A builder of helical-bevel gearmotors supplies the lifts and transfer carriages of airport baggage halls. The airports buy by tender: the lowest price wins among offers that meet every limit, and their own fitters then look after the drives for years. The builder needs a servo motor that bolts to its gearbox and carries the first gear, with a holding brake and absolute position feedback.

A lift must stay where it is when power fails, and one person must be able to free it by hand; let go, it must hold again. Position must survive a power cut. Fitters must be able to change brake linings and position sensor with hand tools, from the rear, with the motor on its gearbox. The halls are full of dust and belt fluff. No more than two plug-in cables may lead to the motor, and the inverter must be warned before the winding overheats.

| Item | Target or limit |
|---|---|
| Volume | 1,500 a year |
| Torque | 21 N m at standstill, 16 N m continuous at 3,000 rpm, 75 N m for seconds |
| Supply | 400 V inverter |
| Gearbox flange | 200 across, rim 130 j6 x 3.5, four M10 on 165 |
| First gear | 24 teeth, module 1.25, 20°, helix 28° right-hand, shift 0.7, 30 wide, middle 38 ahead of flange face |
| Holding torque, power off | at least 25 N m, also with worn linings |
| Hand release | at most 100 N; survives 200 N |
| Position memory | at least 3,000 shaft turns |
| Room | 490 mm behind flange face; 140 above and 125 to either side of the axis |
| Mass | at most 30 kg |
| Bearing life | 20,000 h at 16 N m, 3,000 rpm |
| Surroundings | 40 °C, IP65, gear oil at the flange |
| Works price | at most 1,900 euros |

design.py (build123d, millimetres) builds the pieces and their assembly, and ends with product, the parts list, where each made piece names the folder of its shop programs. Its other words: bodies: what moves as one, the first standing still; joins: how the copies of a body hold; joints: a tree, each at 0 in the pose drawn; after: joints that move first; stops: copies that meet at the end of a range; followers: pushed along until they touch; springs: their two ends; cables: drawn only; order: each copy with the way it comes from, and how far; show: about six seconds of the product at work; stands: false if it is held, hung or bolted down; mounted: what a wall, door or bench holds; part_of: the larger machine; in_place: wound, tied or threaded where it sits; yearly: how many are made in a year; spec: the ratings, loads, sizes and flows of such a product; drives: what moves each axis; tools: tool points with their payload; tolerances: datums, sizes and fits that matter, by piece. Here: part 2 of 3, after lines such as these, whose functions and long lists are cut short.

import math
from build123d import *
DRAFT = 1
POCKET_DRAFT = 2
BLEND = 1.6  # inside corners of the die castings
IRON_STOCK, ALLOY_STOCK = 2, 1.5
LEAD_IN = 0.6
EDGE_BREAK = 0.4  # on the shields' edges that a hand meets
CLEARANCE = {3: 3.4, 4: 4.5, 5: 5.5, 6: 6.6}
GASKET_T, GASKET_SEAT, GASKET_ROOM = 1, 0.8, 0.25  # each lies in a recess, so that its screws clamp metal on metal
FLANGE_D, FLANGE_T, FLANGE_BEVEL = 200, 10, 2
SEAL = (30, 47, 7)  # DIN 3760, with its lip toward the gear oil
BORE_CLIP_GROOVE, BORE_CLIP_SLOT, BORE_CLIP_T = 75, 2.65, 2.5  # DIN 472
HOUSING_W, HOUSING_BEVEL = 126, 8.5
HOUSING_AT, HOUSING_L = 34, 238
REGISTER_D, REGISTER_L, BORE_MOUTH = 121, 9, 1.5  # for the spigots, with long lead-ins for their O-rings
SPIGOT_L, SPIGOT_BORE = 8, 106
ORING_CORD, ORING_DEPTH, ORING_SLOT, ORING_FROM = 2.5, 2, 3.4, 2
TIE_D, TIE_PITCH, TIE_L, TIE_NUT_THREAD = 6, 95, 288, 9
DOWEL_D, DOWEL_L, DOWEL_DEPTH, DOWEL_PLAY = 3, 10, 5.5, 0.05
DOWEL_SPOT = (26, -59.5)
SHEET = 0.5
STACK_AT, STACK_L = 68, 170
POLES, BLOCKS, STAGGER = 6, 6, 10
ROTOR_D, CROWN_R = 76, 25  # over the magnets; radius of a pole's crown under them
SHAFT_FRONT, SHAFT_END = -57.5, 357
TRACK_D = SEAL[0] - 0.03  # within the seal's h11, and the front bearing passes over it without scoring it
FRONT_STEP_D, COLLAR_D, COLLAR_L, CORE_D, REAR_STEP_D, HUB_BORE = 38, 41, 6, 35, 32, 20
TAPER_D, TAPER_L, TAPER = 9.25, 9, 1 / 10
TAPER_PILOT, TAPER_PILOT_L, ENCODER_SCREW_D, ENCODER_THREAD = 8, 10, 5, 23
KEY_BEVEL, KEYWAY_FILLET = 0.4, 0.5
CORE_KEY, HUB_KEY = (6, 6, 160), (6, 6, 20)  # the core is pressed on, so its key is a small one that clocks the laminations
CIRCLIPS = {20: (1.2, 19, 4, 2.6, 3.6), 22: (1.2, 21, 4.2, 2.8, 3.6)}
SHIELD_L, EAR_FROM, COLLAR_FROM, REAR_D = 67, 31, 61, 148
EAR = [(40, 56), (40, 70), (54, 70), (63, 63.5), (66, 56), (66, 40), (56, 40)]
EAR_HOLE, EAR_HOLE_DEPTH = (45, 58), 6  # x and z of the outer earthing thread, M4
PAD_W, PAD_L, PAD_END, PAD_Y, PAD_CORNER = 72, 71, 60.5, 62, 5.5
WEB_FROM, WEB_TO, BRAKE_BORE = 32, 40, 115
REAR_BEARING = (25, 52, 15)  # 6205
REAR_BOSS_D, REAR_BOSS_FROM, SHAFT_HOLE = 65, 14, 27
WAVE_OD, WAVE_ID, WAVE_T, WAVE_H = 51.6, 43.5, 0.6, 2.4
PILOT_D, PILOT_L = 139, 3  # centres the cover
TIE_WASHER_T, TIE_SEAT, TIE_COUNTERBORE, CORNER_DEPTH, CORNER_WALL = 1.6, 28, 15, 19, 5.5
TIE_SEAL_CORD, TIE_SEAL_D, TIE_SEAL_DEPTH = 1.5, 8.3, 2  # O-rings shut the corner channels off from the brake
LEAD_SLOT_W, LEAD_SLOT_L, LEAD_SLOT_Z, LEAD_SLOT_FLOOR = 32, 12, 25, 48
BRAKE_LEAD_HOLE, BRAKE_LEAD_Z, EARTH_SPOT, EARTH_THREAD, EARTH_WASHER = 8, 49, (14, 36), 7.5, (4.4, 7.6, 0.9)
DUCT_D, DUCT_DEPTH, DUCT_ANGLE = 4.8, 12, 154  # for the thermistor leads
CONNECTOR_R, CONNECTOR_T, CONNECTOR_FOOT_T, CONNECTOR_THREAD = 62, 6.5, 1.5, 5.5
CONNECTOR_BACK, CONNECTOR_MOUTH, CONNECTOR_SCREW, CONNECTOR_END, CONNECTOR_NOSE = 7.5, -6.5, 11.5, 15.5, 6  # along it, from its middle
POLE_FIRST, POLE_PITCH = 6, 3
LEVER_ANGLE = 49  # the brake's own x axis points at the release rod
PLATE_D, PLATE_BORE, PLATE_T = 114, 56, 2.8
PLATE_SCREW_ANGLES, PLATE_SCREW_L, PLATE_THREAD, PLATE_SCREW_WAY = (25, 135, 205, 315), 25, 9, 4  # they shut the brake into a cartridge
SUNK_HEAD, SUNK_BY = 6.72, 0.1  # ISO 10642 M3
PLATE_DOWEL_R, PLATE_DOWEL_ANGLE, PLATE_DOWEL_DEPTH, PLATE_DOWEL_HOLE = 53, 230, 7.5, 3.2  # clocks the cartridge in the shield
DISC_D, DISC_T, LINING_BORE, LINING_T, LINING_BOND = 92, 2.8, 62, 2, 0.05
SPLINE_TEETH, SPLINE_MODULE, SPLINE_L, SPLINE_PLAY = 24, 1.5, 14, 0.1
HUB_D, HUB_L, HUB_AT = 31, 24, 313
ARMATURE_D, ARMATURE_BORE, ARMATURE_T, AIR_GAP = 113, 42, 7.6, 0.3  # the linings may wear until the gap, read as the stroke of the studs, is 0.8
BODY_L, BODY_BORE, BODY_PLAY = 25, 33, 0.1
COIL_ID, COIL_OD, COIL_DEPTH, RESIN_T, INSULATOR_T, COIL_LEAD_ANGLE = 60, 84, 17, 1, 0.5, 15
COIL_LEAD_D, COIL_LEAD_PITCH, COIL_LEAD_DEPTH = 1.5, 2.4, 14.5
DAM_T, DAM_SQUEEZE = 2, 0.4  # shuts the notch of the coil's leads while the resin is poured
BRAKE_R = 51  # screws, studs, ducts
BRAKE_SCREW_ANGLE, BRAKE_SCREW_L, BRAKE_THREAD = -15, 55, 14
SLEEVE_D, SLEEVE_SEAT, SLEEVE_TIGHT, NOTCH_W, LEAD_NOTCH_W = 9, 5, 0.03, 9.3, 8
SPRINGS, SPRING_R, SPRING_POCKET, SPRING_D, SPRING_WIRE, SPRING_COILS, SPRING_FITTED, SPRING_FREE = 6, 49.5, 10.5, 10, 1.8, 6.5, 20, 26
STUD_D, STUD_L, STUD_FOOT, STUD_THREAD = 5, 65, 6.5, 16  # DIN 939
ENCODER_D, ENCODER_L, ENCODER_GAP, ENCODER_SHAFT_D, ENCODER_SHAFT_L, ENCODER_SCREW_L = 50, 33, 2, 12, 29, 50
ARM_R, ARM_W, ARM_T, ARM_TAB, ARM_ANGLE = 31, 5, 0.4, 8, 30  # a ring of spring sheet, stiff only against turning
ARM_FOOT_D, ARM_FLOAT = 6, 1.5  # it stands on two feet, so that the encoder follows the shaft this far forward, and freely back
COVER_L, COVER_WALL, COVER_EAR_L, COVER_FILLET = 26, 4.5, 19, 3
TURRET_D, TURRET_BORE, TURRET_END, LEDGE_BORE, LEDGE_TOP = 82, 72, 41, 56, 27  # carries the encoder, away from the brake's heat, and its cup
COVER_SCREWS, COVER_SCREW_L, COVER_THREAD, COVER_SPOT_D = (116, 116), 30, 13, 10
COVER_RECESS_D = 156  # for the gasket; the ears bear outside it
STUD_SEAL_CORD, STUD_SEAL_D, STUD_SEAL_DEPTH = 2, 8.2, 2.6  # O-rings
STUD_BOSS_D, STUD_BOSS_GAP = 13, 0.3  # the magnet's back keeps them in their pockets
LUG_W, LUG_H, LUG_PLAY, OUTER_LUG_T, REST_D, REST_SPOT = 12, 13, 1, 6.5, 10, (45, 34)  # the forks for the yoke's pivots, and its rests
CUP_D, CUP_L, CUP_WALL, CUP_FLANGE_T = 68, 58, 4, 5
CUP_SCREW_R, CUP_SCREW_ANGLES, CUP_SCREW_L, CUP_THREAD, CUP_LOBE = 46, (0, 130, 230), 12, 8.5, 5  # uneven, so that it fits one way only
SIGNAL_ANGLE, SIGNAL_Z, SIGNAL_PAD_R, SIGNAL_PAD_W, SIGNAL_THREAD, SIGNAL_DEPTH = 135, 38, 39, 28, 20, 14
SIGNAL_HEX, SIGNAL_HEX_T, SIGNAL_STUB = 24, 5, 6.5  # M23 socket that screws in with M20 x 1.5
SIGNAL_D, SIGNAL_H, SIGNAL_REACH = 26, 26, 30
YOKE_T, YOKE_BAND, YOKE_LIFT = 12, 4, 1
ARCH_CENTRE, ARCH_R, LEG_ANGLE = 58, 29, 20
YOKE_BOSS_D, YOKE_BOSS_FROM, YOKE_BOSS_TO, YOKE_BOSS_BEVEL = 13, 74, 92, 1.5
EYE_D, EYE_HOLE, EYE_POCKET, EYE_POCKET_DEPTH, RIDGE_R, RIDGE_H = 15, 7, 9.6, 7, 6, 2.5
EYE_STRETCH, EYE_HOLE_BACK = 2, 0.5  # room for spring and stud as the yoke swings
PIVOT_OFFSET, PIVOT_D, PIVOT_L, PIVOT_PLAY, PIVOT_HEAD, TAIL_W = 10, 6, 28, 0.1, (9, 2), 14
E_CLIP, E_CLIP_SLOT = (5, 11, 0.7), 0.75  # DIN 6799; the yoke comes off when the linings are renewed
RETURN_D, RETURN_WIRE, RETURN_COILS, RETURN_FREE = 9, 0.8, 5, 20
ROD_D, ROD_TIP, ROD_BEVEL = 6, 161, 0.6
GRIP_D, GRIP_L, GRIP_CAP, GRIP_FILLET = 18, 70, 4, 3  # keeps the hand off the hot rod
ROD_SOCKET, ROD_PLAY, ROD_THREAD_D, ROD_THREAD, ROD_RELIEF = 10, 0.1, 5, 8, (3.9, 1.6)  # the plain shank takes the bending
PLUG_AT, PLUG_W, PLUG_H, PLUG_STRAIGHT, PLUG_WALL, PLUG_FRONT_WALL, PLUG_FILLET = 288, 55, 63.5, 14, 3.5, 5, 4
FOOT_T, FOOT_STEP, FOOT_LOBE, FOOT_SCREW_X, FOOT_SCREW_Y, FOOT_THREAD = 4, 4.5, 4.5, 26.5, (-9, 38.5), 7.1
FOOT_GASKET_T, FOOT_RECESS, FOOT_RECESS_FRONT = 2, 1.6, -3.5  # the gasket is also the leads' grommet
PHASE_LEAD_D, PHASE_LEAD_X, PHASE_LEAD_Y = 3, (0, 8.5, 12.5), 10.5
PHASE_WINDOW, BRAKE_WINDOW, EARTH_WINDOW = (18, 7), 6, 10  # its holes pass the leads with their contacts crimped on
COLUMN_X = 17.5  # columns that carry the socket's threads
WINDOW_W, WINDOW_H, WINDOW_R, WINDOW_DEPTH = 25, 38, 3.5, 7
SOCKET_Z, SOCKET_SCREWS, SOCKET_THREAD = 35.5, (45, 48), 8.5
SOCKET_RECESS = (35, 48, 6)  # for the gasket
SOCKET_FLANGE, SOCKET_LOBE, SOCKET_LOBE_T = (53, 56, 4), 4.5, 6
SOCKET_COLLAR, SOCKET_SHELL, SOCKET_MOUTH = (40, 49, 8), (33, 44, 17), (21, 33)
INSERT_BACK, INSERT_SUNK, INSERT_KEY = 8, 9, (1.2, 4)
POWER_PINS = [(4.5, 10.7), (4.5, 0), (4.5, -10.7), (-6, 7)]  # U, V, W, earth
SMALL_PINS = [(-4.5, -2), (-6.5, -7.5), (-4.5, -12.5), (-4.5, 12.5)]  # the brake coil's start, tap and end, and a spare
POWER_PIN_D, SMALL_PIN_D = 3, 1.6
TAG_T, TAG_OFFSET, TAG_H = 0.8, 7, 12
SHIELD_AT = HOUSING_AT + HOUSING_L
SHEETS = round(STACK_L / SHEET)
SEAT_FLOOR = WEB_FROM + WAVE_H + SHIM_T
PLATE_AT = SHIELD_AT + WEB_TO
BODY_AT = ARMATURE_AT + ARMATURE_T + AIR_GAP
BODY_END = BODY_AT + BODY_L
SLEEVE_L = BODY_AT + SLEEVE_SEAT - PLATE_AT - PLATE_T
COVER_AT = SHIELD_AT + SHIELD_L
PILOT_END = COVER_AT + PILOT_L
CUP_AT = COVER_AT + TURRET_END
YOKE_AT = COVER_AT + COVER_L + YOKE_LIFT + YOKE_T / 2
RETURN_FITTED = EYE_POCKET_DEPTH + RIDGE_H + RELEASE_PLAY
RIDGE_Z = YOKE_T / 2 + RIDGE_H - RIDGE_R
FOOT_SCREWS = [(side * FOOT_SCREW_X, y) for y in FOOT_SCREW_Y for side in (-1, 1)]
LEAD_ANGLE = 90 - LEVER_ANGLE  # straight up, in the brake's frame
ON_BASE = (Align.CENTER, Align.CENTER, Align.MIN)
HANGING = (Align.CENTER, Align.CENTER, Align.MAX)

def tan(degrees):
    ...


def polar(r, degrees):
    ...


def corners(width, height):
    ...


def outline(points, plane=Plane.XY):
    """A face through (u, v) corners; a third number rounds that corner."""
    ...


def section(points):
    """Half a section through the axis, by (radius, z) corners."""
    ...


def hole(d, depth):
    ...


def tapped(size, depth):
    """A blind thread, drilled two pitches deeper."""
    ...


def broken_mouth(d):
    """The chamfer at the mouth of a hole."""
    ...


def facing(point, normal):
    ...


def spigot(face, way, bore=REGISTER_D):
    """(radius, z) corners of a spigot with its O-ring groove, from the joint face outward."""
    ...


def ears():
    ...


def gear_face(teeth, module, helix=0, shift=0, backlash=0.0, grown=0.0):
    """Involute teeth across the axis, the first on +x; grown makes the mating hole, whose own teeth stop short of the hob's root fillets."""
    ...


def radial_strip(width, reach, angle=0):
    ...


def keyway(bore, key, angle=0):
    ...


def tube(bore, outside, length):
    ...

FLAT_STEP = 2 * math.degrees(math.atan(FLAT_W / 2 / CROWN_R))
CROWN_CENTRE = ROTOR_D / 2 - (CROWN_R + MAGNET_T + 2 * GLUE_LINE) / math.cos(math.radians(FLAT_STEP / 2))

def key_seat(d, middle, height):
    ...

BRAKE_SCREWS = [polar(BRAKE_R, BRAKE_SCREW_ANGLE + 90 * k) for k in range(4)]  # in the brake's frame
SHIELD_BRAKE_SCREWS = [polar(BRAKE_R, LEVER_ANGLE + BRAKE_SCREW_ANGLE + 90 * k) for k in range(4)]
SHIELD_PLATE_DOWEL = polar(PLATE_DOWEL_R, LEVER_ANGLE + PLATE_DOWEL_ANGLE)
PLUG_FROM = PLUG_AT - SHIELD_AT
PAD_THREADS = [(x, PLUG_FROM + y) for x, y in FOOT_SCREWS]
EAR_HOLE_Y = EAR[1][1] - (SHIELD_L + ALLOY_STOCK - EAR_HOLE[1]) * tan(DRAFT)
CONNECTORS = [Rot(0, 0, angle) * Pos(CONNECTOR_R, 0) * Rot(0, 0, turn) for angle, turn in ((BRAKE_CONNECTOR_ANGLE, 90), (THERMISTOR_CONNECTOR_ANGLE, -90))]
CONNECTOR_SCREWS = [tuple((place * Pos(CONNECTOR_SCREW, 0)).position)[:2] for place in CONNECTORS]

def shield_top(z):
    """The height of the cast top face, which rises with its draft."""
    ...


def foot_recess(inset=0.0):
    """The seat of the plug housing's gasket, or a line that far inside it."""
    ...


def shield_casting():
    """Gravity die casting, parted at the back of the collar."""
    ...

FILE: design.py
def make_rear_shield():
    seat, pilot, pocket, back, lead = REAR_BEARING[1] / 2, (PILOT_D - BODY_PLAY) / 2, BRAKE_BORE / 2, SHIELD_L + PILOT_L, LEAD_IN
    bearing_seat = [(SHAFT_HOLE / 2, SEAT_FLOOR), (seat, SEAT_FLOOR), (seat, REAR_BOSS_FROM + lead), (seat + lead, REAR_BOSS_FROM)]
    motor_side = [(REAR_BOSS_D / 2 + 4, REAR_BOSS_FROM), (REAR_BOSS_D / 2 + 4, -SPIGOT_L), *spigot(0, -1)[::-1], (HOUSING_W, 0)]
    cover_side = [(HOUSING_W, SHIELD_L), (pilot, SHIELD_L), (pilot, back - lead), (pilot - lead, back)]
    brake_pocket = [(pocket + lead, back), (pocket, back - lead), (pocket, WEB_TO), (SHAFT_HOLE / 2, WEB_TO)]
    with BuildPart() as shield:
        add(shield_casting())
        revolve(section(bearing_seat + motor_side + cover_side + brake_pocket), axis=Axis.Z, mode=Mode.INTERSECT)
        with Locations(*[(x, y, back) for x, y in corners(TIE_PITCH, TIE_PITCH)]):
            hole(TIE_COUNTERBORE, back - TIE_SEAT)
            hole(TIE_SEAL_D, back - TIE_SEAT + TIE_SEAL_DEPTH)
            hole(CLEARANCE[TIE_D], back)
        with Locations(*[(x, y, back) for x, y in CONNECTOR_SCREWS]):
            tapped(3, CONNECTOR_THREAD)
        with Locations(*[(x, y, SHIELD_L) for x, y in corners(*COVER_SCREWS)]):
            tapped(5, COVER_THREAD)
        with Locations(*[(x, y, WEB_TO) for x, y in SHIELD_BRAKE_SCREWS]):
            tapped(5, BRAKE_THREAD)
        with Locations((*polar(BRAKE_R, DUCT_ANGLE), WEB_TO)):
            hole(DUCT_D, DUCT_DEPTH)
        with Locations((*SHIELD_PLATE_DOWEL, WEB_TO)):
            hole(DOWEL_D, PLATE_DOWEL_DEPTH)
        with Locations(facing((*DOWEL_SPOT, 0), (0, 0, -1))):
            hole(DOWEL_D + DOWEL_PLAY, DOWEL_DEPTH)
        # the pad for the plug housing, with the ways for the leads
        pad = Plane((0, PAD_Y, 0), x_dir=(-1, 0, 0), z_dir=(0, 1, 0))
        with BuildSketch(pad):
            with Locations((0, PAD_END)):
                RectangleRounded(PAD_W, PAD_L, PAD_CORNER, align=(Align.CENTER, Align.MAX))
        extrude(amount=5, mode=Mode.SUBTRACT)
        # its sides are broken; its far end lies in the nook under the collar, where no finger reaches
        slope = Plane((0, shield_top(-1), -1), x_dir=(1, 0, 0), z_dir=(0, tan(DRAFT), 1))
        breaks = [(-PAD_W / 2, -EDGE_BREAK), (PAD_W / 2, -EDGE_BREAK), (PAD_W / 2 + 2 * EDGE_BREAK, EDGE_BREAK), (-PAD_W / 2 - 2 * EDGE_BREAK, EDGE_BREAK)]
        extrude(outline(breaks, slope), amount=PAD_END - PAD_CORNER + 1, dir=slope.z_dir, mode=Mode.SUBTRACT)
        extrude(pad * Pos(0, PLUG_FROM) * foot_recess(), amount=FOOT_RECESS, dir=(0, -1, 0), mode=Mode.SUBTRACT)
        with BuildSketch(pad):
            with Locations((0, LEAD_SLOT_Z)):
                RectangleRounded(LEAD_SLOT_W, LEAD_SLOT_L, PAD_CORNER)
        extrude(amount=LEAD_SLOT_FLOOR - PAD_Y, mode=Mode.SUBTRACT)
        with Locations(facing((0, PAD_Y, BRAKE_LEAD_Z), (0, 1, 0))):
            hole(BRAKE_LEAD_HOLE, PAD_Y - BRAKE_R)
        with Locations(*[facing((x, PAD_Y, z), (0, 1, 0)) for x, z in PAD_THREADS]):
            tapped(4, FOOT_THREAD)
        with Locations(facing((EARTH_SPOT[0], PAD_Y - FOOT_RECESS, EARTH_SPOT[1]), (0, 1, 0))):
            tapped(4, EARTH_THREAD)
        with Locations(facing((EAR_HOLE[0], EAR[1][1], EAR_HOLE[1]), (0, 1, 0))):
            tapped(4, EAR_HOLE_DEPTH)
        with Locations(facing((EAR_HOLE[0], EAR_HOLE_Y, EAR_HOLE[1]), (0, 1, 0))):
            broken_mouth(4)
    return shield.part


# ======== Brake; its pieces have x toward the release rod

LEAD_NOTCHES = [(LEAD_ANGLE, LEAD_NOTCH_W), (DUCT_ANGLE - LEVER_ANGLE, LEAD_NOTCH_W)]
STUDS = [(0, BRAKE_R), (0, -BRAKE_R)]
PLATE_SCREWS = [polar(BRAKE_R, angle) for angle in PLATE_SCREW_ANGLES]
COUNTERSINK_D = SUNK_HEAD + 2 * SUNK_BY


def notched_ring(bore, outside, notches):
    """A ring with round-ended notches in its rim, each by its angle and width."""
    with BuildSketch() as ring:
        Circle(outside / 2)
        Circle(bore / 2, mode=Mode.SUBTRACT)
        for angle, width in notches:
            with PolarLocations(BRAKE_R + width, 1, start_angle=angle):
                SlotCenterToCenter(2 * width, width, mode=Mode.SUBTRACT)
        fillet([v for v in ring.vertices() if abs(math.hypot(v.X, v.Y) - outside / 2) < 0.01 and abs(v.Y) > 0.01], 1.5)
    return ring.sketch


def plate_blank():
    with BuildPart() as blank:
        extrude(notched_ring(PLATE_BORE, PLATE_D, LEAD_NOTCHES), amount=PLATE_T, dir=(0, 0, 1))
        with Locations(*[(x, y, PLATE_T) for x, y in BRAKE_SCREWS]):
            hole(CLEARANCE[5], PLATE_T)
        with Locations((*polar(PLATE_DOWEL_R, PLATE_DOWEL_ANGLE), PLATE_T)):
            hole(PLATE_DOWEL_HOLE, PLATE_T)
    return blank.part


def make_friction_plate():
    """z = 0 lies on the shield."""
    with BuildPart() as plate:
        add(plate_blank())
        with Locations(*[facing((x, y, 0), (0, 0, -1)) for x, y in PLATE_SCREWS]):
            CounterSinkHole(CLEARANCE[3] / 2, COUNTERSINK_D / 2, counter_sink_angle=90)
    return plate.part


def make_armature():
    guides = [(BRAKE_SCREW_ANGLE + 90 * k, NOTCH_W) for k in range(4)]
    with BuildPart() as armature:
        extrude(notched_ring(ARMATURE_BORE, ARMATURE_D, guides + LEAD_NOTCHES), amount=ARMATURE_T, dir=(0, 0, 1))
        with Locations(*[(x, y, ARMATURE_T) for x, y in STUDS]):
            hole(STUD_D, ARMATURE_T)
        with Locations(*[(x, y, ARMATURE_T) for x, y in PLATE_SCREWS]):
            hole(PLATE_SCREW_WAY, ARMATURE_T)
    return armature.part


def spline_hole():
    return gear_face(SPLINE_TEETH, SPLINE_MODULE, grown=SPLINE_PLAY)


def make_brake_disc():
    with BuildPart() as disc:
        with BuildSketch():
            Circle(DISC_D / 2)
            add(spline_hole(), mode=Mode.SUBTRACT)
        extrude(amount=DISC_T)
    return disc.part


def make_brake_lining():
    """Sold ground to thickness, and bonded to the disc with a hot-curing film; with a coefficient of 0.4 the springs' 1070 N hold 33 N m."""
    return tube(LINING_BORE, DISC_D, LINING_T)


SPLINE_D = SPLINE_MODULE * (SPLINE_TEETH + 2)


def make_brake_hub():
    bore, tip, boss, lead = HUB_BORE / 2, SPLINE_D / 2, HUB_D / 2, LEAD_IN
    with BuildPart() as hub:
        revolve(section([(bore + lead, 0), (tip - lead, 0), (tip, lead), (tip, SPLINE_L - lead), (tip - lead, SPLINE_L), (boss, SPLINE_L), (boss, HUB_L - lead),
                         (boss - lead, HUB_L), (bore, HUB_L), (bore, lead)]), axis=Axis.Z)
        with BuildSketch():
            Circle(tip + 1)
            add(gear_face(SPLINE_TEETH, SPLINE_MODULE), mode=Mode.SUBTRACT)
        extrude(amount=SPLINE_L, mode=Mode.SUBTRACT)
        extrude(keyway(HUB_BORE, HUB_KEY), amount=HUB_L, dir=(0, 0, 1), mode=Mode.SUBTRACT)
    return hub.part


BODY_D = BRAKE_BORE - BODY_PLAY
SPRING_SPOTS = [polar(SPRING_R, 360 * k / SPRINGS) for k in range(SPRINGS)]
COIL_NOTCH_ANGLE = COIL_LEAD_ANGLE - LEVER_ANGLE
BODY_NOTCHES = [*[(angle, BRAKE_R) for angle, _ in LEAD_NOTCHES], (COIL_NOTCH_ANGLE, (COIL_ID + COIL_OD) / 4)]


def make_magnet_body():
    """z = 0 is its pole face."""
    bore, rim, lead = BODY_BORE / 2, BODY_D / 2, LEAD_IN
    with BuildPart() as body:
        revolve(section([(bore, 0), (COIL_ID / 2, 0), (COIL_ID / 2, COIL_DEPTH), (COIL_OD / 2, COIL_DEPTH), (COIL_OD / 2, 0), (rim - lead, 0), (rim, lead),
                         (rim, BODY_L - lead), (rim - lead, BODY_L), (bore, BODY_L)]), axis=Axis.Z)
        with Locations(*[facing((x, y, 0), (0, 0, -1)) for x, y in SPRING_SPOTS]):
            hole(SPRING_POCKET, SPRING_FITTED - AIR_GAP)
        with Locations(*[(x, y, BODY_L) for x, y in BRAKE_SCREWS + STUDS]):
            hole(CLEARANCE[5], BODY_L)
        with Locations(*[facing((x, y, 0), (0, 0, -1)) for x, y in BRAKE_SCREWS]):
            hole(SLEEVE_D, SLEEVE_SEAT)
        with Locations(*[facing((x, y, 0), (0, 0, -1)) for x, y in PLATE_SCREWS]):
            tapped(3, PLATE_THREAD)
        with BuildSketch():  # open notches for the leads, so that the body slides off them
            for angle, start in BODY_NOTCHES:
                with PolarLocations(start + LEAD_NOTCH_W * 1.5, 1, start_angle=angle):
                    SlotCenterToCenter(3 * LEAD_NOTCH_W, LEAD_NOTCH_W)
        extrude(amount=COIL_DEPTH, mode=Mode.SUBTRACT)
    return body.part


def make_brake_coil():
    """400 turns of 0.315 up to the tap pull the armature in, and with 1850 more of 0.18 they hold it; drawn as one body"""
    return tube(COIL_ID + 2 * RESIN_T, COIL_OD - 2 * RESIN_T, COIL_DEPTH - 2 * RESIN_T - INSULATOR_T)


def make_coil_insulator():
    """A trough that keeps the coil off the pocket's floor and both its walls, with a window for the leads; z = 0 is the pole face."""
    inner, outer, top, t = COIL_ID / 2 + RESIN_T, COIL_OD / 2 - RESIN_T, 2 * RESIN_T, INSULATOR_T
    with BuildPart() as trough:
        revolve(section([(inner - t, top), (inner, top), (inner, COIL_DEPTH - t), (outer, COIL_DEPTH - t), (outer, top), (outer + t, top),
                         (outer + t, COIL_DEPTH), (inner - t, COIL_DEPTH)]), axis=Axis.Z)
        with Locations((0, 0, COIL_LEAD_DEPTH)), PolarLocations(outer, 1, start_angle=COIL_NOTCH_ANGLE):
            Box(4 * t, 3 * COIL_LEAD_PITCH, COIL_LEAD_PITCH, mode=Mode.SUBTRACT)
    return trough.part


def make_lead_dam():
    """y runs down into the notch, from the pole face."""
    with BuildPart() as dam:
        with BuildSketch():
            with Locations((0, COIL_DEPTH)):
                Rectangle(LEAD_NOTCH_W + DAM_SQUEEZE, COIL_DEPTH - RESIN_T / 2, align=(Align.CENTER, Align.MAX))
            with Locations((0, COIL_LEAD_DEPTH)), GridLocations(COIL_LEAD_PITCH, 0, 3, 1):
                Circle(COIL_LEAD_D / 2, mode=Mode.SUBTRACT)
        extrude(amount=DAM_T)
    return dam.part


def make_coil_potting():
    """Fills the pocket round the coil and its trough up to a little under the pole face."""
    inner, outer, top, side = COIL_ID / 2, COIL_OD / 2, RESIN_T, RESIN_T - INSULATOR_T
    with BuildPart() as resin:
        revolve(section([(inner, top), (outer, top), (outer, COIL_DEPTH), (outer - side, COIL_DEPTH), (outer - side, top + RESIN_T),
                         (inner + side, top + RESIN_T), (inner + side, COIL_DEPTH), (inner, COIL_DEPTH)]), axis=Axis.Z)
    return resin.part


def make_spacer_sleeve():
    """Pressed into the magnet body down to the floor of its seat."""
    with BuildPart() as sleeve:
        Cylinder((SLEEVE_D + SLEEVE_TIGHT) / 2, SLEEVE_L, align=ON_BASE)
        chamfer(sleeve.edges().filter_by(GeomType.CIRCLE), LEAD_IN / 2)
        with Locations((0, 0, SLEEVE_L)):
            hole(CLEARANCE[5], SLEEVE_L)
    return sleeve.part


def make_brake_spring():
    return tube(SPRING_D - 2 * SPRING_WIRE, SPRING_D, SPRING_FITTED)


# ======== Rear cover, encoder cup and hand release


def in_brake_frame(u, v):
    """x and y of a point that is given toward and across the release rod."""
    return tuple(a + b for a, b in zip(polar(u, LEVER_ANGLE), polar(v, LEVER_ANGLE + 90)))


COVER_STUDS = [in_brake_frame(*p) for p in STUDS]
ARM_SCREWS = [polar(ARM_R, LEVER_ANGLE + ARM_ANGLE + 180 * k) for k in range(2)]
CUP_SCREWS = [polar(CUP_SCREW_R, LEVER_ANGLE + angle) for angle in CUP_SCREW_ANGLES]
COVER_FLOOR = COVER_L - COVER_WALL + 0.5
PIVOT_Z = YOKE_AT - COVER_AT
SEAL_FROM = BODY_END + STUD_BOSS_GAP - COVER_AT
INNER_LUG, CLIP_FROM = BRAKE_R - TAIL_W / 2 - LUG_PLAY, BRAKE_R + TAIL_W / 2 + LUG_PLAY
OUTER_LUG = CLIP_FROM + 2 * E_CLIP_SLOT
PIVOT_END = OUTER_LUG + OUTER_LUG_T
PIVOT_TIP = PIVOT_END + 2 * PIVOT_PLAY - PIVOT_L  # the head clears the lug's draft
SIGNAL_PLANE = Plane((*polar(SIGNAL_PAD_R, SIGNAL_ANGLE), SIGNAL_Z), x_dir=(*polar(1, SIGNAL_ANGLE - 90), 0), z_dir=(*polar(1, SIGNAL_ANGLE), 0))


def cup_flange():
    """The outline of the joint between turret and cup, with a lobe for each screw."""
    with BuildSketch() as flange:
        Circle(TURRET_D / 2)
        for angle in CUP_SCREW_ANGLES:
            with PolarLocations(CUP_SCREW_R / 2, 1, start_angle=LEVER_ANGLE + angle):
                SlotCenterToCenter(CUP_SCREW_R, 2 * CUP_LOBE)
        fillet([v for v in flange.vertices() if abs(math.hypot(v.X, v.Y) - TURRET_D / 2) < 0.01 and abs(v.Y) > 0.01], COVER_FILLET)
    return flange.sketch


def cover_casting():
    """Gravity die casting, parted at its rim; the web in the turret is bored out."""
    s, lean = ALLOY_STOCK, tan(DRAFT + 0.5)
    outer, floor, rough, seat = REAR_D / 2, COVER_FLOOR, PILOT_D / 2 - 1, TURRET_BORE / 2 - s
    with BuildPart() as casting:
        revolve(section([(0, -s), (outer, -s), (outer - (COVER_L + s) * lean, COVER_L, COVER_FILLET), (0, COVER_L)]), axis=Axis.Z)
        extrude(Plane.XY.offset(-s) * ears(), amount=COVER_EAR_L + 2 * s, dir=(0, 0, 1), taper=DRAFT)
        fillet([e for e in casting.edges(Select.NEW) if e.center().Z > 0], BLEND)
        extrude(Plane.XY.offset(COVER_L) * cup_flange(), amount=TURRET_END + s - COVER_L, dir=(0, 0, 1), taper=DRAFT)
        fillet(casting.edges(Select.LAST).group_by(Axis.Z)[0], BLEND)
        with BuildSketch(Plane.XY.offset(COVER_L - 1)):  # forks for the yoke's pivots
            with Locations(Location((*in_brake_frame(-PIVOT_OFFSET, 0), 0), (0, 0, LEVER_ANGLE))):
                RectangleRounded(LUG_W + 1, 2 * INNER_LUG + 0.5, 2)
                with GridLocations(0, OUTER_LUG + PIVOT_END, 1, 2):
                    RectangleRounded(LUG_W + 1, OUTER_LUG_T + 0.5, 2)
        extrude(amount=LUG_H + 1, taper=POCKET_DRAFT)
        with Locations(*[(*in_brake_frame(REST_SPOT[0], side * REST_SPOT[1]), COVER_L) for side in (-1, 1)]):
            Cone(REST_D / 2 + YOKE_LIFT, REST_D / 2, YOKE_LIFT, align=ON_BASE)  # the yoke rests here
        revolve(section([(0, -s), (rough, -s), (rough - 0.6, floor, COVER_FILLET - 1), (0, floor)]), axis=Axis.Z, mode=Mode.SUBTRACT)
        revolve(section([(0, LEDGE_TOP + s), (seat - 0.5, LEDGE_TOP + s, 2), (seat, TURRET_END + s), (0, TURRET_END + s)]), axis=Axis.Z, mode=Mode.SUBTRACT)
        with Locations(*[(x, y, floor) for x, y in COVER_STUDS]):
            Cone(STUD_BOSS_D / 2 - 0.3, STUD_BOSS_D / 2, floor - SEAL_FROM + s, align=HANGING)
    return casting.part


def turret_bore():
    """(radius, z) corners from the turret's face inward: the seat of the cup's spigot, and the ledge for the encoder's feet."""
    seat, way = TURRET_BORE / 2, LEDGE_BORE / 2
    return [(seat + LEAD_IN, TURRET_END), (seat, TURRET_END - BORE_MOUTH), (seat, LEDGE_TOP), (way, LEDGE_TOP), (way, COVER_FLOOR - 1.5)]


def cover_rim():
    """(radius, z) corners from the ears' faces inward: the gasket's recess, and the register for the shield's pilot."""
    recess, pilot, lead = COVER_RECESS_D / 2, PILOT_D / 2, LEAD_IN / 2
    return [(recess, 0), (recess, GASKET_SEAT), (pilot + lead, GASKET_SEAT), (pilot, GASKET_SEAT + lead), (pilot, PILOT_L + 1)]


def make_rear_cover():
    with BuildPart() as cover:
        add(cover_casting())
        revolve(section([(0, -5), (REAR_D, -5), (REAR_D, 0), *cover_rim(), (0, PILOT_L + 1)]), axis=Axis.Z, mode=Mode.SUBTRACT)
        split(bisect_by=Plane.XY.offset(TURRET_END), keep=Keep.BOTTOM)
        revolve(section([(0, TURRET_END), *turret_bore(), (0, turret_bore()[-1][1])]), axis=Axis.Z, mode=Mode.SUBTRACT)
        with Locations(*[(x, y, TURRET_END) for x, y in CUP_SCREWS]):
            tapped(4, CUP_THREAD)
        with Locations(*[(x, y, LEDGE_TOP) for x, y in ARM_SCREWS]):
            hole(3, LEDGE_TOP - SEAL_FROM)
        with Locations(*[(x, y, SEAL_FROM) for x, y in COVER_STUDS]):
            hole(STUD_BOSS_D + 1, 2 * ALLOY_STOCK)
        with Locations(*[(x, y, COVER_L) for x, y in corners(*COVER_SCREWS)]):
            hole(COVER_SPOT_D, COVER_L - COVER_EAR_L)
            hole(CLEARANCE[5], COVER_L)
        with Locations(*[facing((x, y, SEAL_FROM), (0, 0, -1)) for x, y in COVER_STUDS]):
            hole(STUD_SEAL_D, STUD_SEAL_DEPTH)
            hole(CLEARANCE[5], COVER_L - SEAL_FROM)
        with Locations(*[facing((*in_brake_frame(-PIVOT_OFFSET, side * (PIVOT_END + 1)), PIVOT_Z), (*in_brake_frame(0, side), 0)) for side in (-1, 1)]):
            hole(PIVOT_D, PIVOT_L + 1.5)
    return cover.part


def cup_casting():
    """Gravity die casting, parted at the underside of its flange."""
    s, cup, mouth, shrink = ALLOY_STOCK, CUP_D / 2, -SPIGOT_L - ALLOY_STOCK, CUP_L * tan(DRAFT + 0.5) / 2
    rough_spigot = [(0, mouth), (TURRET_BORE / 2 + s - 0.3, mouth), (TURRET_BORE / 2 + s, -s), (cup, -s)]
    dome = [(cup, CUP_FLANGE_T), (cup + shrink + BLEND, CUP_FLANGE_T), (cup + shrink, CUP_FLANGE_T + BLEND), (cup - shrink, CUP_L, COVER_FILLET + 2),
            (0, CUP_L)]
    with BuildPart() as casting:
        revolve(section(rough_spigot + dome), axis=Axis.Z)
        extrude(Plane.XY.offset(-s) * cup_flange(), amount=CUP_FLANGE_T + s, dir=(0, 0, 1), taper=POCKET_DRAFT)
        with BuildSketch(Plane.XY.offset(-s)):  # pad for the signal socket
            with PolarLocations(SIGNAL_PAD_R + s + 0.2, 1, start_angle=SIGNAL_ANGLE):
                RectangleRounded(14, SIGNAL_PAD_W + 2, 2, align=(Align.MAX, Align.CENTER))
        extrude(amount=CUP_L - 5 + s, taper=DRAFT)
        revolve(section([(0, mouth), (cup - CUP_WALL + shrink, mouth), (cup - CUP_WALL - shrink, CUP_L - CUP_WALL, COVER_FILLET), (0, CUP_L - CUP_WALL)]),
                axis=Axis.Z, mode=Mode.SUBTRACT)
    return casting.part


def make_encoder_cup():
    with BuildPart() as cup:
        add(cup_casting())
        revolve(section([(0, -SPIGOT_L), *spigot(0, -1, TURRET_BORE)[::-1], (TURRET_D, 0), (TURRET_D, CUP_L + 1), (0, CUP_L + 1)]), axis=Axis.Z,
                mode=Mode.INTERSECT)
        with Locations(*[(x, y, CUP_FLANGE_T) for x, y in CUP_SCREWS]):
            hole(CLEARANCE[4], CUP_FLANGE_T)
        with BuildSketch(SIGNAL_PLANE):
            Rectangle(2 * SIGNAL_PAD_W, 2 * (CUP_L - SIGNAL_Z))
        extrude(amount=5, mode=Mode.SUBTRACT)
        with Locations(SIGNAL_PLANE):
            hole(SIGNAL_THREAD, SIGNAL_DEPTH)
    return cup.part


def make_cover_gasket():
    with BuildPart() as gasket:
        with BuildSketch():
            Circle(REAR_D / 2)
            add(ears())
            Circle(COVER_RECESS_D / 2 - GASKET_ROOM, mode=Mode.INTERSECT)
            Circle(PILOT_D / 2 + GASKET_ROOM, mode=Mode.SUBTRACT)
        extrude(amount=GASKET_T)
    return gasket.part


def wishbone(radius):
    """An arch of that radius whose legs spread toward the studs."""
    apex = ARCH_CENTRE + radius / math.sin(math.radians(LEG_ANGLE))
    return outline([(0, -apex * tan(LEG_ANGLE)), (apex, 0, radius), (0, apex * tan(LEG_ANGLE))])


def yoke_casting():
    """Investment casting; z = 0 is its middle plane, and the studs stand on the y axis."""
    boss, half = YOKE_BOSS_D / 2, YOKE_T / 2
    with BuildPart() as ridge:  # the washers rock on these
        Cylinder(RIDGE_R, EYE_D, rotation=(90, 0, 0))
        with Locations((0, 0, half - RIDGE_Z - 1)):
            Cylinder(TAIL_W / 2 - 0.2, YOKE_T, align=ON_BASE, mode=Mode.INTERSECT)
    with BuildPart() as casting:
        with BuildSketch():
            add(wishbone(ARCH_R))
            add(wishbone(ARCH_R - YOKE_BAND), mode=Mode.SUBTRACT)
            with Locations(*[(EYE_STRETCH / 2, y) for _, y in STUDS]):
                SlotCenterToCenter(EYE_STRETCH, EYE_D)
            with Locations(*STUDS):
                Rectangle(PIVOT_OFFSET + half, TAIL_W, align=(Align.MAX, Align.CENTER))
        extrude(amount=half, both=True)
        fillet(casting.edges().filter_by(Axis.Y).group_by(Axis.X)[0], half - 0.5)
        revolve(outline([(YOKE_BOSS_FROM, 0), (YOKE_BOSS_FROM, boss), (YOKE_BOSS_TO - YOKE_BOSS_BEVEL, boss), (YOKE_BOSS_TO, boss - YOKE_BOSS_BEVEL),
                         (YOKE_BOSS_TO, 0)]), axis=Axis.X)
        with Locations(*[(x, y, RIDGE_Z) for x, y in STUDS]):
            add(ridge.part)
        with BuildSketch(Plane.XY.offset(half - EYE_POCKET_DEPTH)):  # pockets of the return springs
            with Locations(*[(EYE_STRETCH / 2, y) for _, y in STUDS]):
                SlotCenterToCenter(EYE_STRETCH, EYE_POCKET)
        extrude(amount=EYE_POCKET_DEPTH + 2 * RIDGE_H, mode=Mode.SUBTRACT)
    return casting.part

def make_release_yoke():
    with BuildPart() as yoke:
        add(yoke_casting())
        with Locations(*[(-EYE_HOLE_BACK, y, 0) for _, y in STUDS]):
            hole(EYE_HOLE, YOKE_T)
        with Locations(facing((-PIVOT_OFFSET, REAR_D / 2, 0), (0, 1, 0))):
            hole(PIVOT_D, REAR_D)
        with Locations(facing((YOKE_BOSS_TO, 0, 0), (1, 0, 0))):
            hole(ROD_D + ROD_PLAY, ROD_SOCKET)
            hole(ROD_THREAD_D, YOKE_BOSS_TO - YOKE_BOSS_FROM)
    return yoke.part


ROD_FROM = YOKE_BOSS_TO - ROD_SOCKET - ROD_THREAD
ROD_L = ROD_TIP - ROD_FROM
GRIP_FROM = ROD_TIP + GRIP_CAP - GRIP_L


def make_release_rod():
    """z = 0 is its threaded end."""
    r, tip, neck, relief = ROD_D / 2, ROD_THREAD_D / 2, ROD_RELIEF[0] / 2, ROD_THREAD - ROD_RELIEF[1]
    with BuildPart() as rod:
        revolve(section([(0, 0), (tip - ROD_BEVEL, 0), (tip, ROD_BEVEL), (tip, relief), (neck, relief), (neck, ROD_THREAD), (r, ROD_THREAD),
                         (r, ROD_L - ROD_BEVEL), (r - ROD_BEVEL, ROD_L), (0, ROD_L)]), axis=Axis.Z)
    return rod.part


def make_release_grip():
    """Moulded, and bonded to the rod; z = 0 is its open end, and its floor lies on the rod's tip."""
    bore, rim, floor = (ROD_D + ROD_PLAY) / 2, GRIP_D / 2, GRIP_L - GRIP_CAP
    with BuildPart() as grip:
        revolve(section([(bore, 0), (rim, 0, GRIP_FILLET), (rim, GRIP_L, GRIP_FILLET), (0, GRIP_L), (0, floor), (bore, floor)]), axis=Axis.Z)
    return grip.part


PIVOT_GROOVE = CLIP_FROM - PIVOT_TIP


def make_pivot_pin():
    """z = 0 is its tip."""
    r, floor, head, top = (PIVOT_D - PIVOT_PLAY) / 2, E_CLIP[0] / 2, PIVOT_HEAD[0] / 2, PIVOT_L + PIVOT_HEAD[1]
    groove = [(r, PIVOT_GROOVE), (floor, PIVOT_GROOVE), (floor, PIVOT_GROOVE + E_CLIP_SLOT), (r, PIVOT_GROOVE + E_CLIP_SLOT)]
    with BuildPart() as pin:
        revolve(section([(0, 0), (r - LEAD_IN, 0), (r, LEAD_IN), *groove, (r, PIVOT_L), (head, PIVOT_L), (head, top), (0, top)]), axis=Axis.Z)
    return pin.part


def make_return_spring():
    return tube(RETURN_D - 2 * RETURN_WIRE, RETURN_D, RETURN_FITTED)


# ======== Plug housing


def round_backed(width, front):
    """In plan: square in front, half round behind."""
    with BuildSketch() as plan:
        with BuildLine():
            Polyline((-width / 2, PLUG_STRAIGHT), (-width / 2, front), (width / 2, front), (width / 2, PLUG_STRAIGHT))
            ThreePointArc((width / 2, PLUG_STRAIGHT), (0, PLUG_STRAIGHT + width / 2), (-width / 2, PLUG_STRAIGHT))
        make_face()
    return plan.sketch


def plug_foot():
    front, back = FOOT_SCREW_Y
    with BuildSketch() as foot:
        with Locations((0, front - FOOT_LOBE + 1)):
            Rectangle(PLUG_W + 1, back - front + 2 * FOOT_LOBE, align=(Align.CENTER, Align.MIN))
        fillet(foot.vertices(), FOOT_LOBE + 1)
        with Locations(*FOOT_SCREWS):
            Circle(FOOT_LOBE)
    return foot.sketch


def plug_room():
    with BuildSketch() as room:
        add(round_backed(PLUG_W - 2 * PLUG_WALL, PLUG_FRONT_WALL))
        with Locations(*[(side * (COLUMN_X + PLUG_W / 4), 0) for side in (-1, 1)]):
            Rectangle(PLUG_W / 2, 2 * PLUG_STRAIGHT + 1, mode=Mode.SUBTRACT)
        fillet(room.vertices(), 2.8)
    return room.sketch


def plug_casting():
    """Gravity die casting, parted at the underside of its foot."""
    s = ALLOY_STOCK
    with BuildPart() as casting:
        extrude(Plane.XY.offset(-s) * round_backed(PLUG_W, -s - 0.5), amount=PLUG_H + s, dir=(0, 0, 1), taper=DRAFT)
        fillet([e for e in casting.faces().sort_by(Axis.Z)[-1].edges() if e.center().Y > 0], PLUG_FILLET)
        extrude(Plane.XY.offset(-s) * plug_foot(), amount=FOOT_T + s, dir=(0, 0, 1), taper=POCKET_DRAFT)
        with BuildPart(mode=Mode.SUBTRACT) as room:
            extrude(Plane.XY.offset(-s) * plug_room(), amount=PLUG_H - PLUG_WALL + s, dir=(0, 0, 1), taper=DRAFT)
            fillet(room.edges().group_by(Axis.Z)[-1], BLEND)
    return casting.part


def make_plug_housing():
    front = Plane.XZ.shift_origin((0, 0, SOCKET_Z))
    with BuildPart() as housing:
        add(plug_casting())
        split(bisect_by=Plane.XY, keep=Keep.TOP)
        with Locations((0, 0, FOOT_STEP)):
            Box(2 * PLUG_W, 5, PLUG_H, align=(Align.CENTER, Align.MAX, Align.MIN), mode=Mode.SUBTRACT)
        with BuildSketch(front):
            RectangleRounded(WINDOW_W, WINDOW_H, WINDOW_R)
        extrude(amount=-WINDOW_DEPTH, mode=Mode.SUBTRACT)
        with BuildSketch(front):
            RectangleRounded(*SOCKET_RECESS)
        extrude(amount=-GASKET_SEAT, mode=Mode.SUBTRACT)
        with Locations(front), Locations(*corners(*SOCKET_SCREWS)):
            tapped(4, SOCKET_THREAD)
        with Locations(*[(x, y, FOOT_T) for x, y in FOOT_SCREWS]):
            hole(CLEARANCE[4], FOOT_T)
    return housing.part


def make_foot_gasket():
    """Seals the foot, and keeps the leads off the edges of their holes in the shield."""
    with BuildPart() as gasket:
        with BuildSketch():
            add(foot_recess(GASKET_ROOM))
            with Locations(((PHASE_LEAD_X[0] + PHASE_LEAD_X[-1]) / 2, PHASE_LEAD_Y)):
                SlotOverall(*PHASE_WINDOW, mode=Mode.SUBTRACT)
            with Locations((0, BRAKE_LEAD_Z - PLUG_FROM)):
                Circle(BRAKE_WINDOW / 2, mode=Mode.SUBTRACT)
            with Locations((TAG_OFFSET / 2 - EARTH_SPOT[0], EARTH_SPOT[1] - PLUG_FROM)):
                SlotCenterToCenter(TAG_OFFSET, EARTH_WINDOW, mode=Mode.SUBTRACT)
        extrude(amount=FOOT_GASKET_T)
    return gasket.part


def make_socket_gasket():
    with BuildPart() as gasket:
        with BuildSketch():
            RectangleRounded(*[size - 2 * GASKET_ROOM for size in SOCKET_RECESS])
            RectangleRounded(WINDOW_W, WINDOW_H, WINDOW_R, mode=Mode.SUBTRACT)
        extrude(amount=GASKET_T)
    return gasket.part


# ======== Bought units

SHELL_FROM = SOCKET_FLANGE[2] + SOCKET_COLLAR[2]
SHELL_END = SHELL_FROM + SOCKET_SHELL[2]
INSERT_END = -INSERT_BACK


def make_socket_base():
    """z = 0 is the face that lies on the gasket; the plug comes from +z."""
    with BuildPart() as base:
        with BuildSketch():
            RectangleRounded(*SOCKET_FLANGE[:2], SOCKET_LOBE)
        extrude(amount=SOCKET_FLANGE[2])
        with BuildSketch():
            RectangleRounded(*SOCKET_COLLAR[:2], 7)
            with GridLocations(SOCKET_COLLAR[0] + 4, 0, 2, 1):  # cheeks that guide the plug's latch
                RectangleRounded(6, 28, 1)
        extrude(amount=SHELL_FROM)
        with Locations(*corners(*SOCKET_SCREWS)):
            Cylinder(SOCKET_LOBE, SOCKET_LOBE_T, align=ON_BASE)
        with Locations(*[(x, y, SHELL_FROM) for x, y in corners(*SOCKET_SCREWS)]):
            hole(7.5, SHELL_FROM - SOCKET_LOBE_T / 2)
            hole(CLEARANCE[4], SHELL_FROM)
        with BuildSketch():
            RectangleRounded(*SOCKET_MOUTH, 1.5)
        extrude(amount=SHELL_FROM, mode=Mode.SUBTRACT)
    return base.part


def make_socket_shell():
    with BuildPart() as shell:
        with BuildSketch(Plane.XY.offset(SHELL_FROM)):
            RectangleRounded(*SOCKET_SHELL[:2], 7)
        extrude(amount=SOCKET_SHELL[2])
        fillet(shell.faces().sort_by(Axis.Z)[-1].edges(), 1.5)
        with Locations((0, 0, SHELL_FROM + SOCKET_SHELL[2] / 2)):  # pins for the plug's latch
            Cylinder(1.5, SOCKET_SHELL[0] + 10, rotation=(0, 90, 0))
        with BuildSketch():
            RectangleRounded(*SOCKET_MOUTH, 1.5)
        extrude(amount=SHELL_END, mode=Mode.SUBTRACT)
    return shell.part


def make_socket_insert():
    with BuildPart() as insert:
        with BuildSketch(Plane.XY.offset(INSERT_END)):
            RectangleRounded(*SOCKET_MOUTH, 1.5)
        extrude(amount=SHELL_END - 1 - INSERT_END)
        with BuildSketch(Plane.XY.offset(SHELL_END - INSERT_SUNK)):
            RectangleRounded(SOCKET_MOUTH[0] - 1.5, SOCKET_MOUTH[1] - 1.5, 1)
            with Locations(((1.5 - SOCKET_MOUTH[0]) / 2, 0)):  # key
                Rectangle(*INSERT_KEY, align=(Align.MIN, Align.CENTER), mode=Mode.SUBTRACT)
        extrude(amount=INSERT_SUNK, mode=Mode.SUBTRACT)
        for spots, d in ((POWER_PINS, POWER_PIN_D), (SMALL_PINS, SMALL_PIN_D)):
            with Locations(*[(x, y, SHELL_END) for x, y in spots]):
                hole(d, SHELL_END - INSERT_END)
    return insert.part


def make_contact(d):
    with BuildPart() as pin:
        with Locations((0, 0, INSERT_END)):
            Cylinder(d / 2, SHELL_END - 2 - INSERT_END, align=ON_BASE)
        fillet(pin.edges().sort_by(Axis.Z)[-1], 0.4 * d)
    return pin.part


def make_signal_socket():
    """Angled and swivelling; z = 0 is the underside of its hexagon, and its M23 mouth points along +x."""
    r = SIGNAL_D / 2
    elbow = [(1 - r, 0), (1 - r, r, 6), (SIGNAL_REACH - 10, r, 1)]
    mouth = [(SIGNAL_REACH - 10, 11.5), (SIGNAL_REACH, 11.5, 0.8), (SIGNAL_REACH, 10), (SIGNAL_REACH - 8, 10), (SIGNAL_REACH - 8, 0)]
    with BuildPart() as socket:
        with BuildSketch():
            RegularPolygon(SIGNAL_HEX / 2, 6, major_radius=False)
        extrude(amount=SIGNAL_HEX_T)
        Cylinder(r - 1.5, SIGNAL_H, align=ON_BASE)
        Cylinder(SIGNAL_THREAD / 2, SIGNAL_STUB, align=HANGING)
        hole(SIGNAL_THREAD - 4, SIGNAL_STUB)
        revolve(outline([(x, SIGNAL_H + z, *corner) for x, z, *corner in elbow + mouth], Plane.XZ), axis=Axis((0, 0, SIGNAL_H), (1, 0, 0)))
        with BuildSketch(Plane.YZ.offset(SIGNAL_REACH - 8).shift_origin((SIGNAL_REACH - 8, 0, SIGNAL_H))):
            with PolarLocations(6.5, 9):
                Circle(0.5)
            with PolarLocations(2.5, 3):
                Circle(0.5)
        extrude(amount=6)
    return socket.part


def make_encoder_case():
    """With its torque arm, which is fast to the case on y and stands on its feet on x; z = 0 is the end of the motor shaft."""
    ledge = COVER_AT + LEDGE_TOP - SHAFT_END
    with BuildPart() as case:
        with Locations((0, 0, ENCODER_GAP)):
            Cylinder(ENCODER_D / 2, ENCODER_L, align=ON_BASE)
        chamfer(case.edges().sort_by(Axis.Z)[-1], 1.5)
        with BuildSketch(Plane.XY.offset(ledge + ARM_FLOAT)):
            Circle(ARM_R + ARM_W / 2)
            Circle(ARM_R - ARM_W / 2, mode=Mode.SUBTRACT)
            Rectangle(ARM_TAB, 2 * ARM_R)
        extrude(amount=ARM_T)
        with Locations((-ARM_R, 0, ledge + ARM_FLOAT + ARM_T), (ARM_R, 0, ledge + ARM_FLOAT + ARM_T)):
            Cylinder(ARM_FOOT_D / 2, ARM_FLOAT + ARM_T, align=HANGING)
            hole(CLEARANCE[3], ARM_FLOAT + ARM_T)
        with Locations((0, 0, ENCODER_GAP + ENCODER_L)):
            hole(ENCODER_SHAFT_D + 0.2, ENCODER_L)
    return case.part


def make_encoder_shaft():
    """Its cone locks itself; the back-off thread in its bore, by which it comes out again, is left undrawn"""
    tip, r, bore = TAPER_L - 1, ENCODER_SHAFT_D / 2, CLEARANCE[ENCODER_SCREW_D] / 2
    with BuildPart() as shaft:
        revolve(section([(bore, -tip), ((TAPER_D - TAPER * tip) / 2, -tip), ((TAPER_D + TAPER * ENCODER_GAP) / 2, ENCODER_GAP), (r, ENCODER_GAP),
                         (r, ENCODER_SHAFT_L), (bore, ENCODER_SHAFT_L)]), axis=Axis.Z)
    return shaft.part


def make_bearing_ring(size, outer):
    """The outer ring is drawn in one with its shields and its row of balls, which runs in the inner ring's groove"""
    bore, outside, width = size
    land, ball, row = (bore + 0.32 * (outside - bore)) / 2, 0.145 * (outside - bore), (bore + outside) / 4
    with BuildPart() as ring:
        if outer:
            race = outside / 2 - 0.15 * (outside - bore)
            revolve(section([(land + 0.2, 0.3), (race, 0.3), (race, 0), (outside / 2, 0, 1), (outside / 2, width, 1), (race, width), (race, width - 0.3),
                             (land + 0.2, width - 0.3)]), axis=Axis.Z)
        else:
            revolve(section([(bore / 2, 0, 1), (land, 0), (land, width), (bore / 2, width, 1)]), axis=Axis.Z)
        with Locations((0, 0, width / 2)):
            Torus(row, ball if outer else ball + 0.03, mode=Mode.ADD if outer else Mode.SUBTRACT)
    return ring.part


def make_shaft_seal():
    """z = 0 is its air side."""
    r, h, w = TRACK_D / 2, (SEAL[1] - TRACK_D) / 2, SEAL[2]
    ring = [(0.93, 0), (1, 0.1), (1, 0.9), (0.93, 1), (0.76, 1), (0.72, 0.95), (0.72, 0.28)]
    lip = [(0.3, 0.28), (0.25, 0.42), (0.3, 0.56), (0.3, 0.76), (0.36, 0.8), (0.36, 0.88), (0.3, 0.95), (0.23, 0.95), (0, 0.72), (0.205, 0.28), (0.22, 0)]
    with BuildPart() as seal:
        with BuildSketch(Plane.XZ):
            add(outline([(r + a * h, b * w) for a, b in ring] + [(r + a * w, b * w) for a, b in lip]))
            with Locations((r + 0.34 * w, 0.66 * w)):
                Circle(0.07 * w)  # garter spring
        revolve(axis=Axis.Z)
    return seal.part


def make_shaft_circlip(size):
    t, groove, lug, back, gap = CIRCLIPS[size]
    inner, across = groove / 2, gap / 2 + 2
    with BuildPart() as ring:
        with BuildSketch() as flat:
            with Locations((0, 0.2 * back)):
                Circle(inner + 0.8 * back)
            with Locations((-across, -0.6 * inner), (across, -0.6 * inner)):
                Rectangle(4, inner + lug, align=(Align.CENTER, Align.MAX))
            Circle(inner + lug, mode=Mode.INTERSECT)
            Circle(inner, mode=Mode.SUBTRACT)
            Rectangle(gap, inner + 2 * lug, align=(Align.CENTER, Align.MAX), mode=Mode.SUBTRACT)
            fillet(flat.vertices(), 0.15 * back)
            with Locations(*[(side * across, -math.sqrt((inner + lug - 2) ** 2 - across**2)) for side in (-1, 1)]):
                Circle(1, mode=Mode.SUBTRACT)  # for the pliers
        extrude(amount=t)
    return ring.part


def make_bore_circlip():
    outer, lug, back, plier, gap = BORE_CLIP_GROOVE / 2, 7.8, 6.4, 3, 9.6
    reach, across = outer - lug + plier, gap / 2 + plier
    turn = math.asin(across / reach)
    with BuildPart() as ring:
        with BuildSketch() as flat:
            Circle(outer + back)
            with Locations((0, -0.2 * back)):
                Circle(outer - 0.8 * back, mode=Mode.SUBTRACT)
            with Locations(Rot(0, 0, math.degrees(turn))), Locations((-gap / 4, -outer)):
                Rectangle(2 * plier + gap / 2, 2 * lug)
            mirror(about=Plane.YZ)
            Circle(outer, mode=Mode.INTERSECT)
            Rectangle(gap, 2 * outer, align=(Align.CENTER, Align.MAX), mode=Mode.SUBTRACT)
            fillet(flat.vertices(), 0.2 * back)
            with Locations(*[(side * across, -reach * math.cos(turn)) for side in (-1, 1)]):
                Circle(plier / 2, mode=Mode.SUBTRACT)
        extrude(amount=BORE_CLIP_T)
    return ring.part


def make_wave_washer():
    def crest(radius):
        wave = (WAVE_H - WAVE_T) / 2
        return Edge.make_spline([(*polar(radius, a), wave + wave * math.cos(math.radians(3 * a))) for a in range(0, 360, 10)], periodic=True)

    with BuildPart() as washer:
        extrude(Face.make_surface_from_curves(crest(WAVE_ID / 2), crest(WAVE_OD / 2)), amount=WAVE_T, dir=(0, 0, 1))
    return washer.part


def make_key(width, height, length):
    with BuildPart() as key:
        with BuildSketch():
            SlotOverall(length, width)
        extrude(amount=height)
        chamfer(key.faces().sort_by(Axis.Z)[0].edges() + key.faces().sort_by(Axis.Z)[-1].edges(), KEY_BEVEL)
    return key.part


def make_oring(bore, cord):
    with BuildPart() as ring:
        Torus((bore + cord) / 2, cord / 2)
    return ring.part


def make_spring_washer(bore, outside, thickness):
    """Pressed flat."""
    with BuildPart() as washer:
        add(tube(bore, outside, thickness))
        with Locations(Location((outside / 2, 0, thickness / 2), (30, 0, 0))):
            Box(outside / 2, 0.3, 4 * thickness, mode=Mode.SUBTRACT)
    return washer.part


def make_e_clip():
    """Open toward +x."""
    groove, outside, thickness = E_CLIP
    with BuildPart() as clip:
        add(tube(groove, outside, thickness))
        extrude(radial_strip(0.82 * groove, outside), amount=thickness, dir=(0, 0, 1), mode=Mode.SUBTRACT)
    return clip.part


def connector_nose(poles):
    """Seen along the connector; one corner is cut off as its key."""
    half, low, high = CONNECTOR_T / 2 - 1, POLE_FIRST - POLE_PITCH / 2, POLE_FIRST + (poles - 0.5) * POLE_PITCH
    return outline([(-half, low), (half, low), (half, high - 1), (half - 1, high), (-half, high)], Plane.YZ.offset(CONNECTOR_MOUTH))


def connector_top(poles):
    return POLE_FIRST + (poles - 0.5) * POLE_PITCH + 1


def make_lead_socket(poles):
    """Stands on z = 0 with its foot toward +x."""
    along = (Align.MIN, Align.CENTER, Align.MIN)
    with BuildPart() as socket:
        with Locations((CONNECTOR_MOUTH, 0)):
            Box(CONNECTOR_BACK - CONNECTOR_MOUTH, CONNECTOR_T, connector_top(poles), align=along)
            Box(CONNECTOR_END - CONNECTOR_MOUTH, CONNECTOR_T, CONNECTOR_FOOT_T, align=along)
        extrude(connector_nose(poles), amount=CONNECTOR_NOSE, dir=(1, 0, 0), mode=Mode.SUBTRACT)
        with Locations((CONNECTOR_SCREW, 0, CONNECTOR_FOOT_T)):
            hole(CLEARANCE[3], CONNECTOR_FOOT_T)
    return socket.part


def make_lead_plug(poles):
    along, low, length = (Align.MIN, Align.CENTER, Align.MIN), POLE_FIRST - POLE_PITCH / 2 - 1, CONNECTOR_END + CONNECTOR_MOUTH
    with BuildPart() as plug:
        with Locations((-CONNECTOR_END, 0, low)):
            Box(length, CONNECTOR_T, connector_top(poles) - low, align=along)
        with Locations((-CONNECTOR_END, 0, connector_top(poles))):  # latch
            Box(length + CONNECTOR_NOSE, CONNECTOR_T / 2, 1, align=along)
        extrude(connector_nose(poles), amount=CONNECTOR_NOSE, dir=(1, 0, 0))
    return plug.part


def make_encoder_plug(size):
    with BuildPart() as plug:
        Box(*size, align=ON_BASE)
    return plug.part


def make_cap_screw(size, length):
    head, key = {3: (5.5, 2.5), 4: (7, 3), 5: (8.5, 4)}[size]
    tip = min(0.12 * size, 0.6)
    with BuildPart() as screw:
        revolve(section([(0, -length), (size / 2 - tip, -length), (size / 2, tip - length), (size / 2, 0), (head / 2, 0), (head / 2, 0.9 * size),
                         (0.45 * head, size), (0, size)]), axis=Axis.Z)
        with BuildSketch(Plane.XY.offset(size)):
            RegularPolygon(key / 2, 6, major_radius=False)
        extrude(amount=-0.55 * size, mode=Mode.SUBTRACT)
    return screw.part


def make_sunk_screw(length):
    """M3; z = 0 is the top of its head."""
    with BuildPart() as screw:
        revolve(section([(0, -length), (1.15, -length), (1.5, 0.35 - length), (1.5, 1.5 - SUNK_HEAD / 2), (SUNK_HEAD / 2, 0), (0, 0)]), axis=Axis.Z)
        with BuildSketch():
            RegularPolygon(1, 6, major_radius=False)
        extrude(amount=-1.1, mode=Mode.SUBTRACT)
    return screw.part


def make_button_screw(length):
    """M4"""
    with BuildPart() as screw:
        revolve(section([(0, -length), (1.5, -length), (2, 0.5 - length), (2, 0), (3.8, 0), (3.8, 0.4), (3, 1.5, 3), (1.6, 2.2), (0, 2.2)]), axis=Axis.Z)
        with BuildSketch(Plane.XY.offset(2.2)):
            RegularPolygon(1.25, 6, major_radius=False)
        extrude(amount=-1.3, mode=Mode.SUBTRACT)
    return screw.part


def make_nut(size, flats, height, collar=0.0):
    with BuildPart() as nut:
        with BuildSketch():
            RegularPolygon(flats / 2, 6, major_radius=False)
        extrude(amount=height)
        revolve(section([(0, 0), (flats / 2, 0), (0.6 * flats, 0.08 * flats), (0.6 * flats, height - 0.08 * flats), (flats / 2, height), (0, height)]),
                axis=Axis.Z, mode=Mode.INTERSECT)
        Cylinder(0.46 * flats, height + collar, align=ON_BASE)
        with Locations((0, 0, height + collar)):
            hole(size, height + collar)
    return nut.part


def make_pin(d, length):
    with BuildPart() as pin:
        Cylinder(d / 2, length, align=ON_BASE)
        chamfer(pin.edges().filter_by(GeomType.CIRCLE), d / 10)
    return pin.part


def make_earth_tag():
    """A ring terminal whose barrel is bent upright."""
    with BuildPart() as tag:
        with BuildSketch():
            Circle(4.25)
            Rectangle(3.4, TAG_OFFSET, align=(Align.CENTER, Align.MIN))
            Circle(2.15, mode=Mode.SUBTRACT)
        extrude(amount=TAG_T)
        with Locations((0, TAG_OFFSET, 0)):
            Cylinder(2.2, TAG_H, align=ON_BASE)
    return tag.part


# ======== Places

AXIS_Z = FLANGE_D / 2
MOTOR = Plane((0, 0, AXIS_Z), x_dir=(-1, 0, 0), z_dir=(0, 1, 0)).location
FLIP = Rot(0, 180, 0)
PLUG = Pos(0, PLUG_AT, AXIS_Z + PAD_Y)
SOCKET = PLUG * Pos(0, 0, SOCKET_Z) * Rot(90, 0, 0)
SIGNAL = MOTOR * Pos(0, 0, CUP_AT) * SIGNAL_PLANE.location
EARTH = Pos(-EARTH_SPOT[0], SHIELD_AT + EARTH_SPOT[1], AXIS_Z + PAD_Y - FOOT_RECESS) * Rot(0, 0, -90)


def at(station, x=0.0, y=0.0, turn=0.0):
    return MOTOR * Rot(0, 0, turn) * Pos(x, y, station)


def on_brake(station, x=0.0, y=0.0):
    return at(station, x, y, LEVER_ANGLE)


def key_place(d, middle, key):
    return MOTOR * key_seat(d, middle, key[1]).location


def sheet_place(k):
    """The rear half of the rotor's stack lies face down."""
    return at(STACK_AT + k * SHEET) if k < SHEETS / 2 else at(STACK_AT + (k + 1) * SHEET) * FLIP


def magnet_place(half, pole, block):
    crown = at(STACK_AT + (half + 0.5) * STACK_L / 2, CROWN_CENTRE, turn=360 * pole / POLES + (0.5 - half) * STAGGER)
    return crown * Rot(0, 0, (block - (BLOCKS - 1) / 2) * FLAT_STEP) * Pos(CROWN_R, 0, 0)


MAGNET_PLACES = [magnet_place(half, pole, block) for half in range(2) for pole in range(POLES) for block in range(BLOCKS)]
PIVOT_PLACES = [on_brake(YOKE_AT, -PIVOT_OFFSET, side * PIVOT_TIP) * Rot(-90 * side, 0, 90 * side) for side in (1, -1)]
BRAKE_CONNECTOR, THERMISTOR_CONNECTOR = [at(PILOT_END) * place for place in CONNECTORS]
TIES = corners(TIE_PITCH, TIE_PITCH)
SPIGOT_ORING, CUP_ORING = [(bore - 2 * ORING_DEPTH, ORING_CORD) for bore in (REGISTER_D, TURRET_BORE)]
DOWEL_PLACES = [*[at(z - DOWEL_L / 2, *DOWEL_SPOT) for z in (HOUSING_AT, SHIELD_AT)], at(PLATE_AT - PLATE_DOWEL_DEPTH, *SHIELD_PLATE_DOWEL)]
DAM = at(BODY_AT, COIL_OD / 2, turn=COIL_LEAD_ANGLE) * Plane.YZ.location
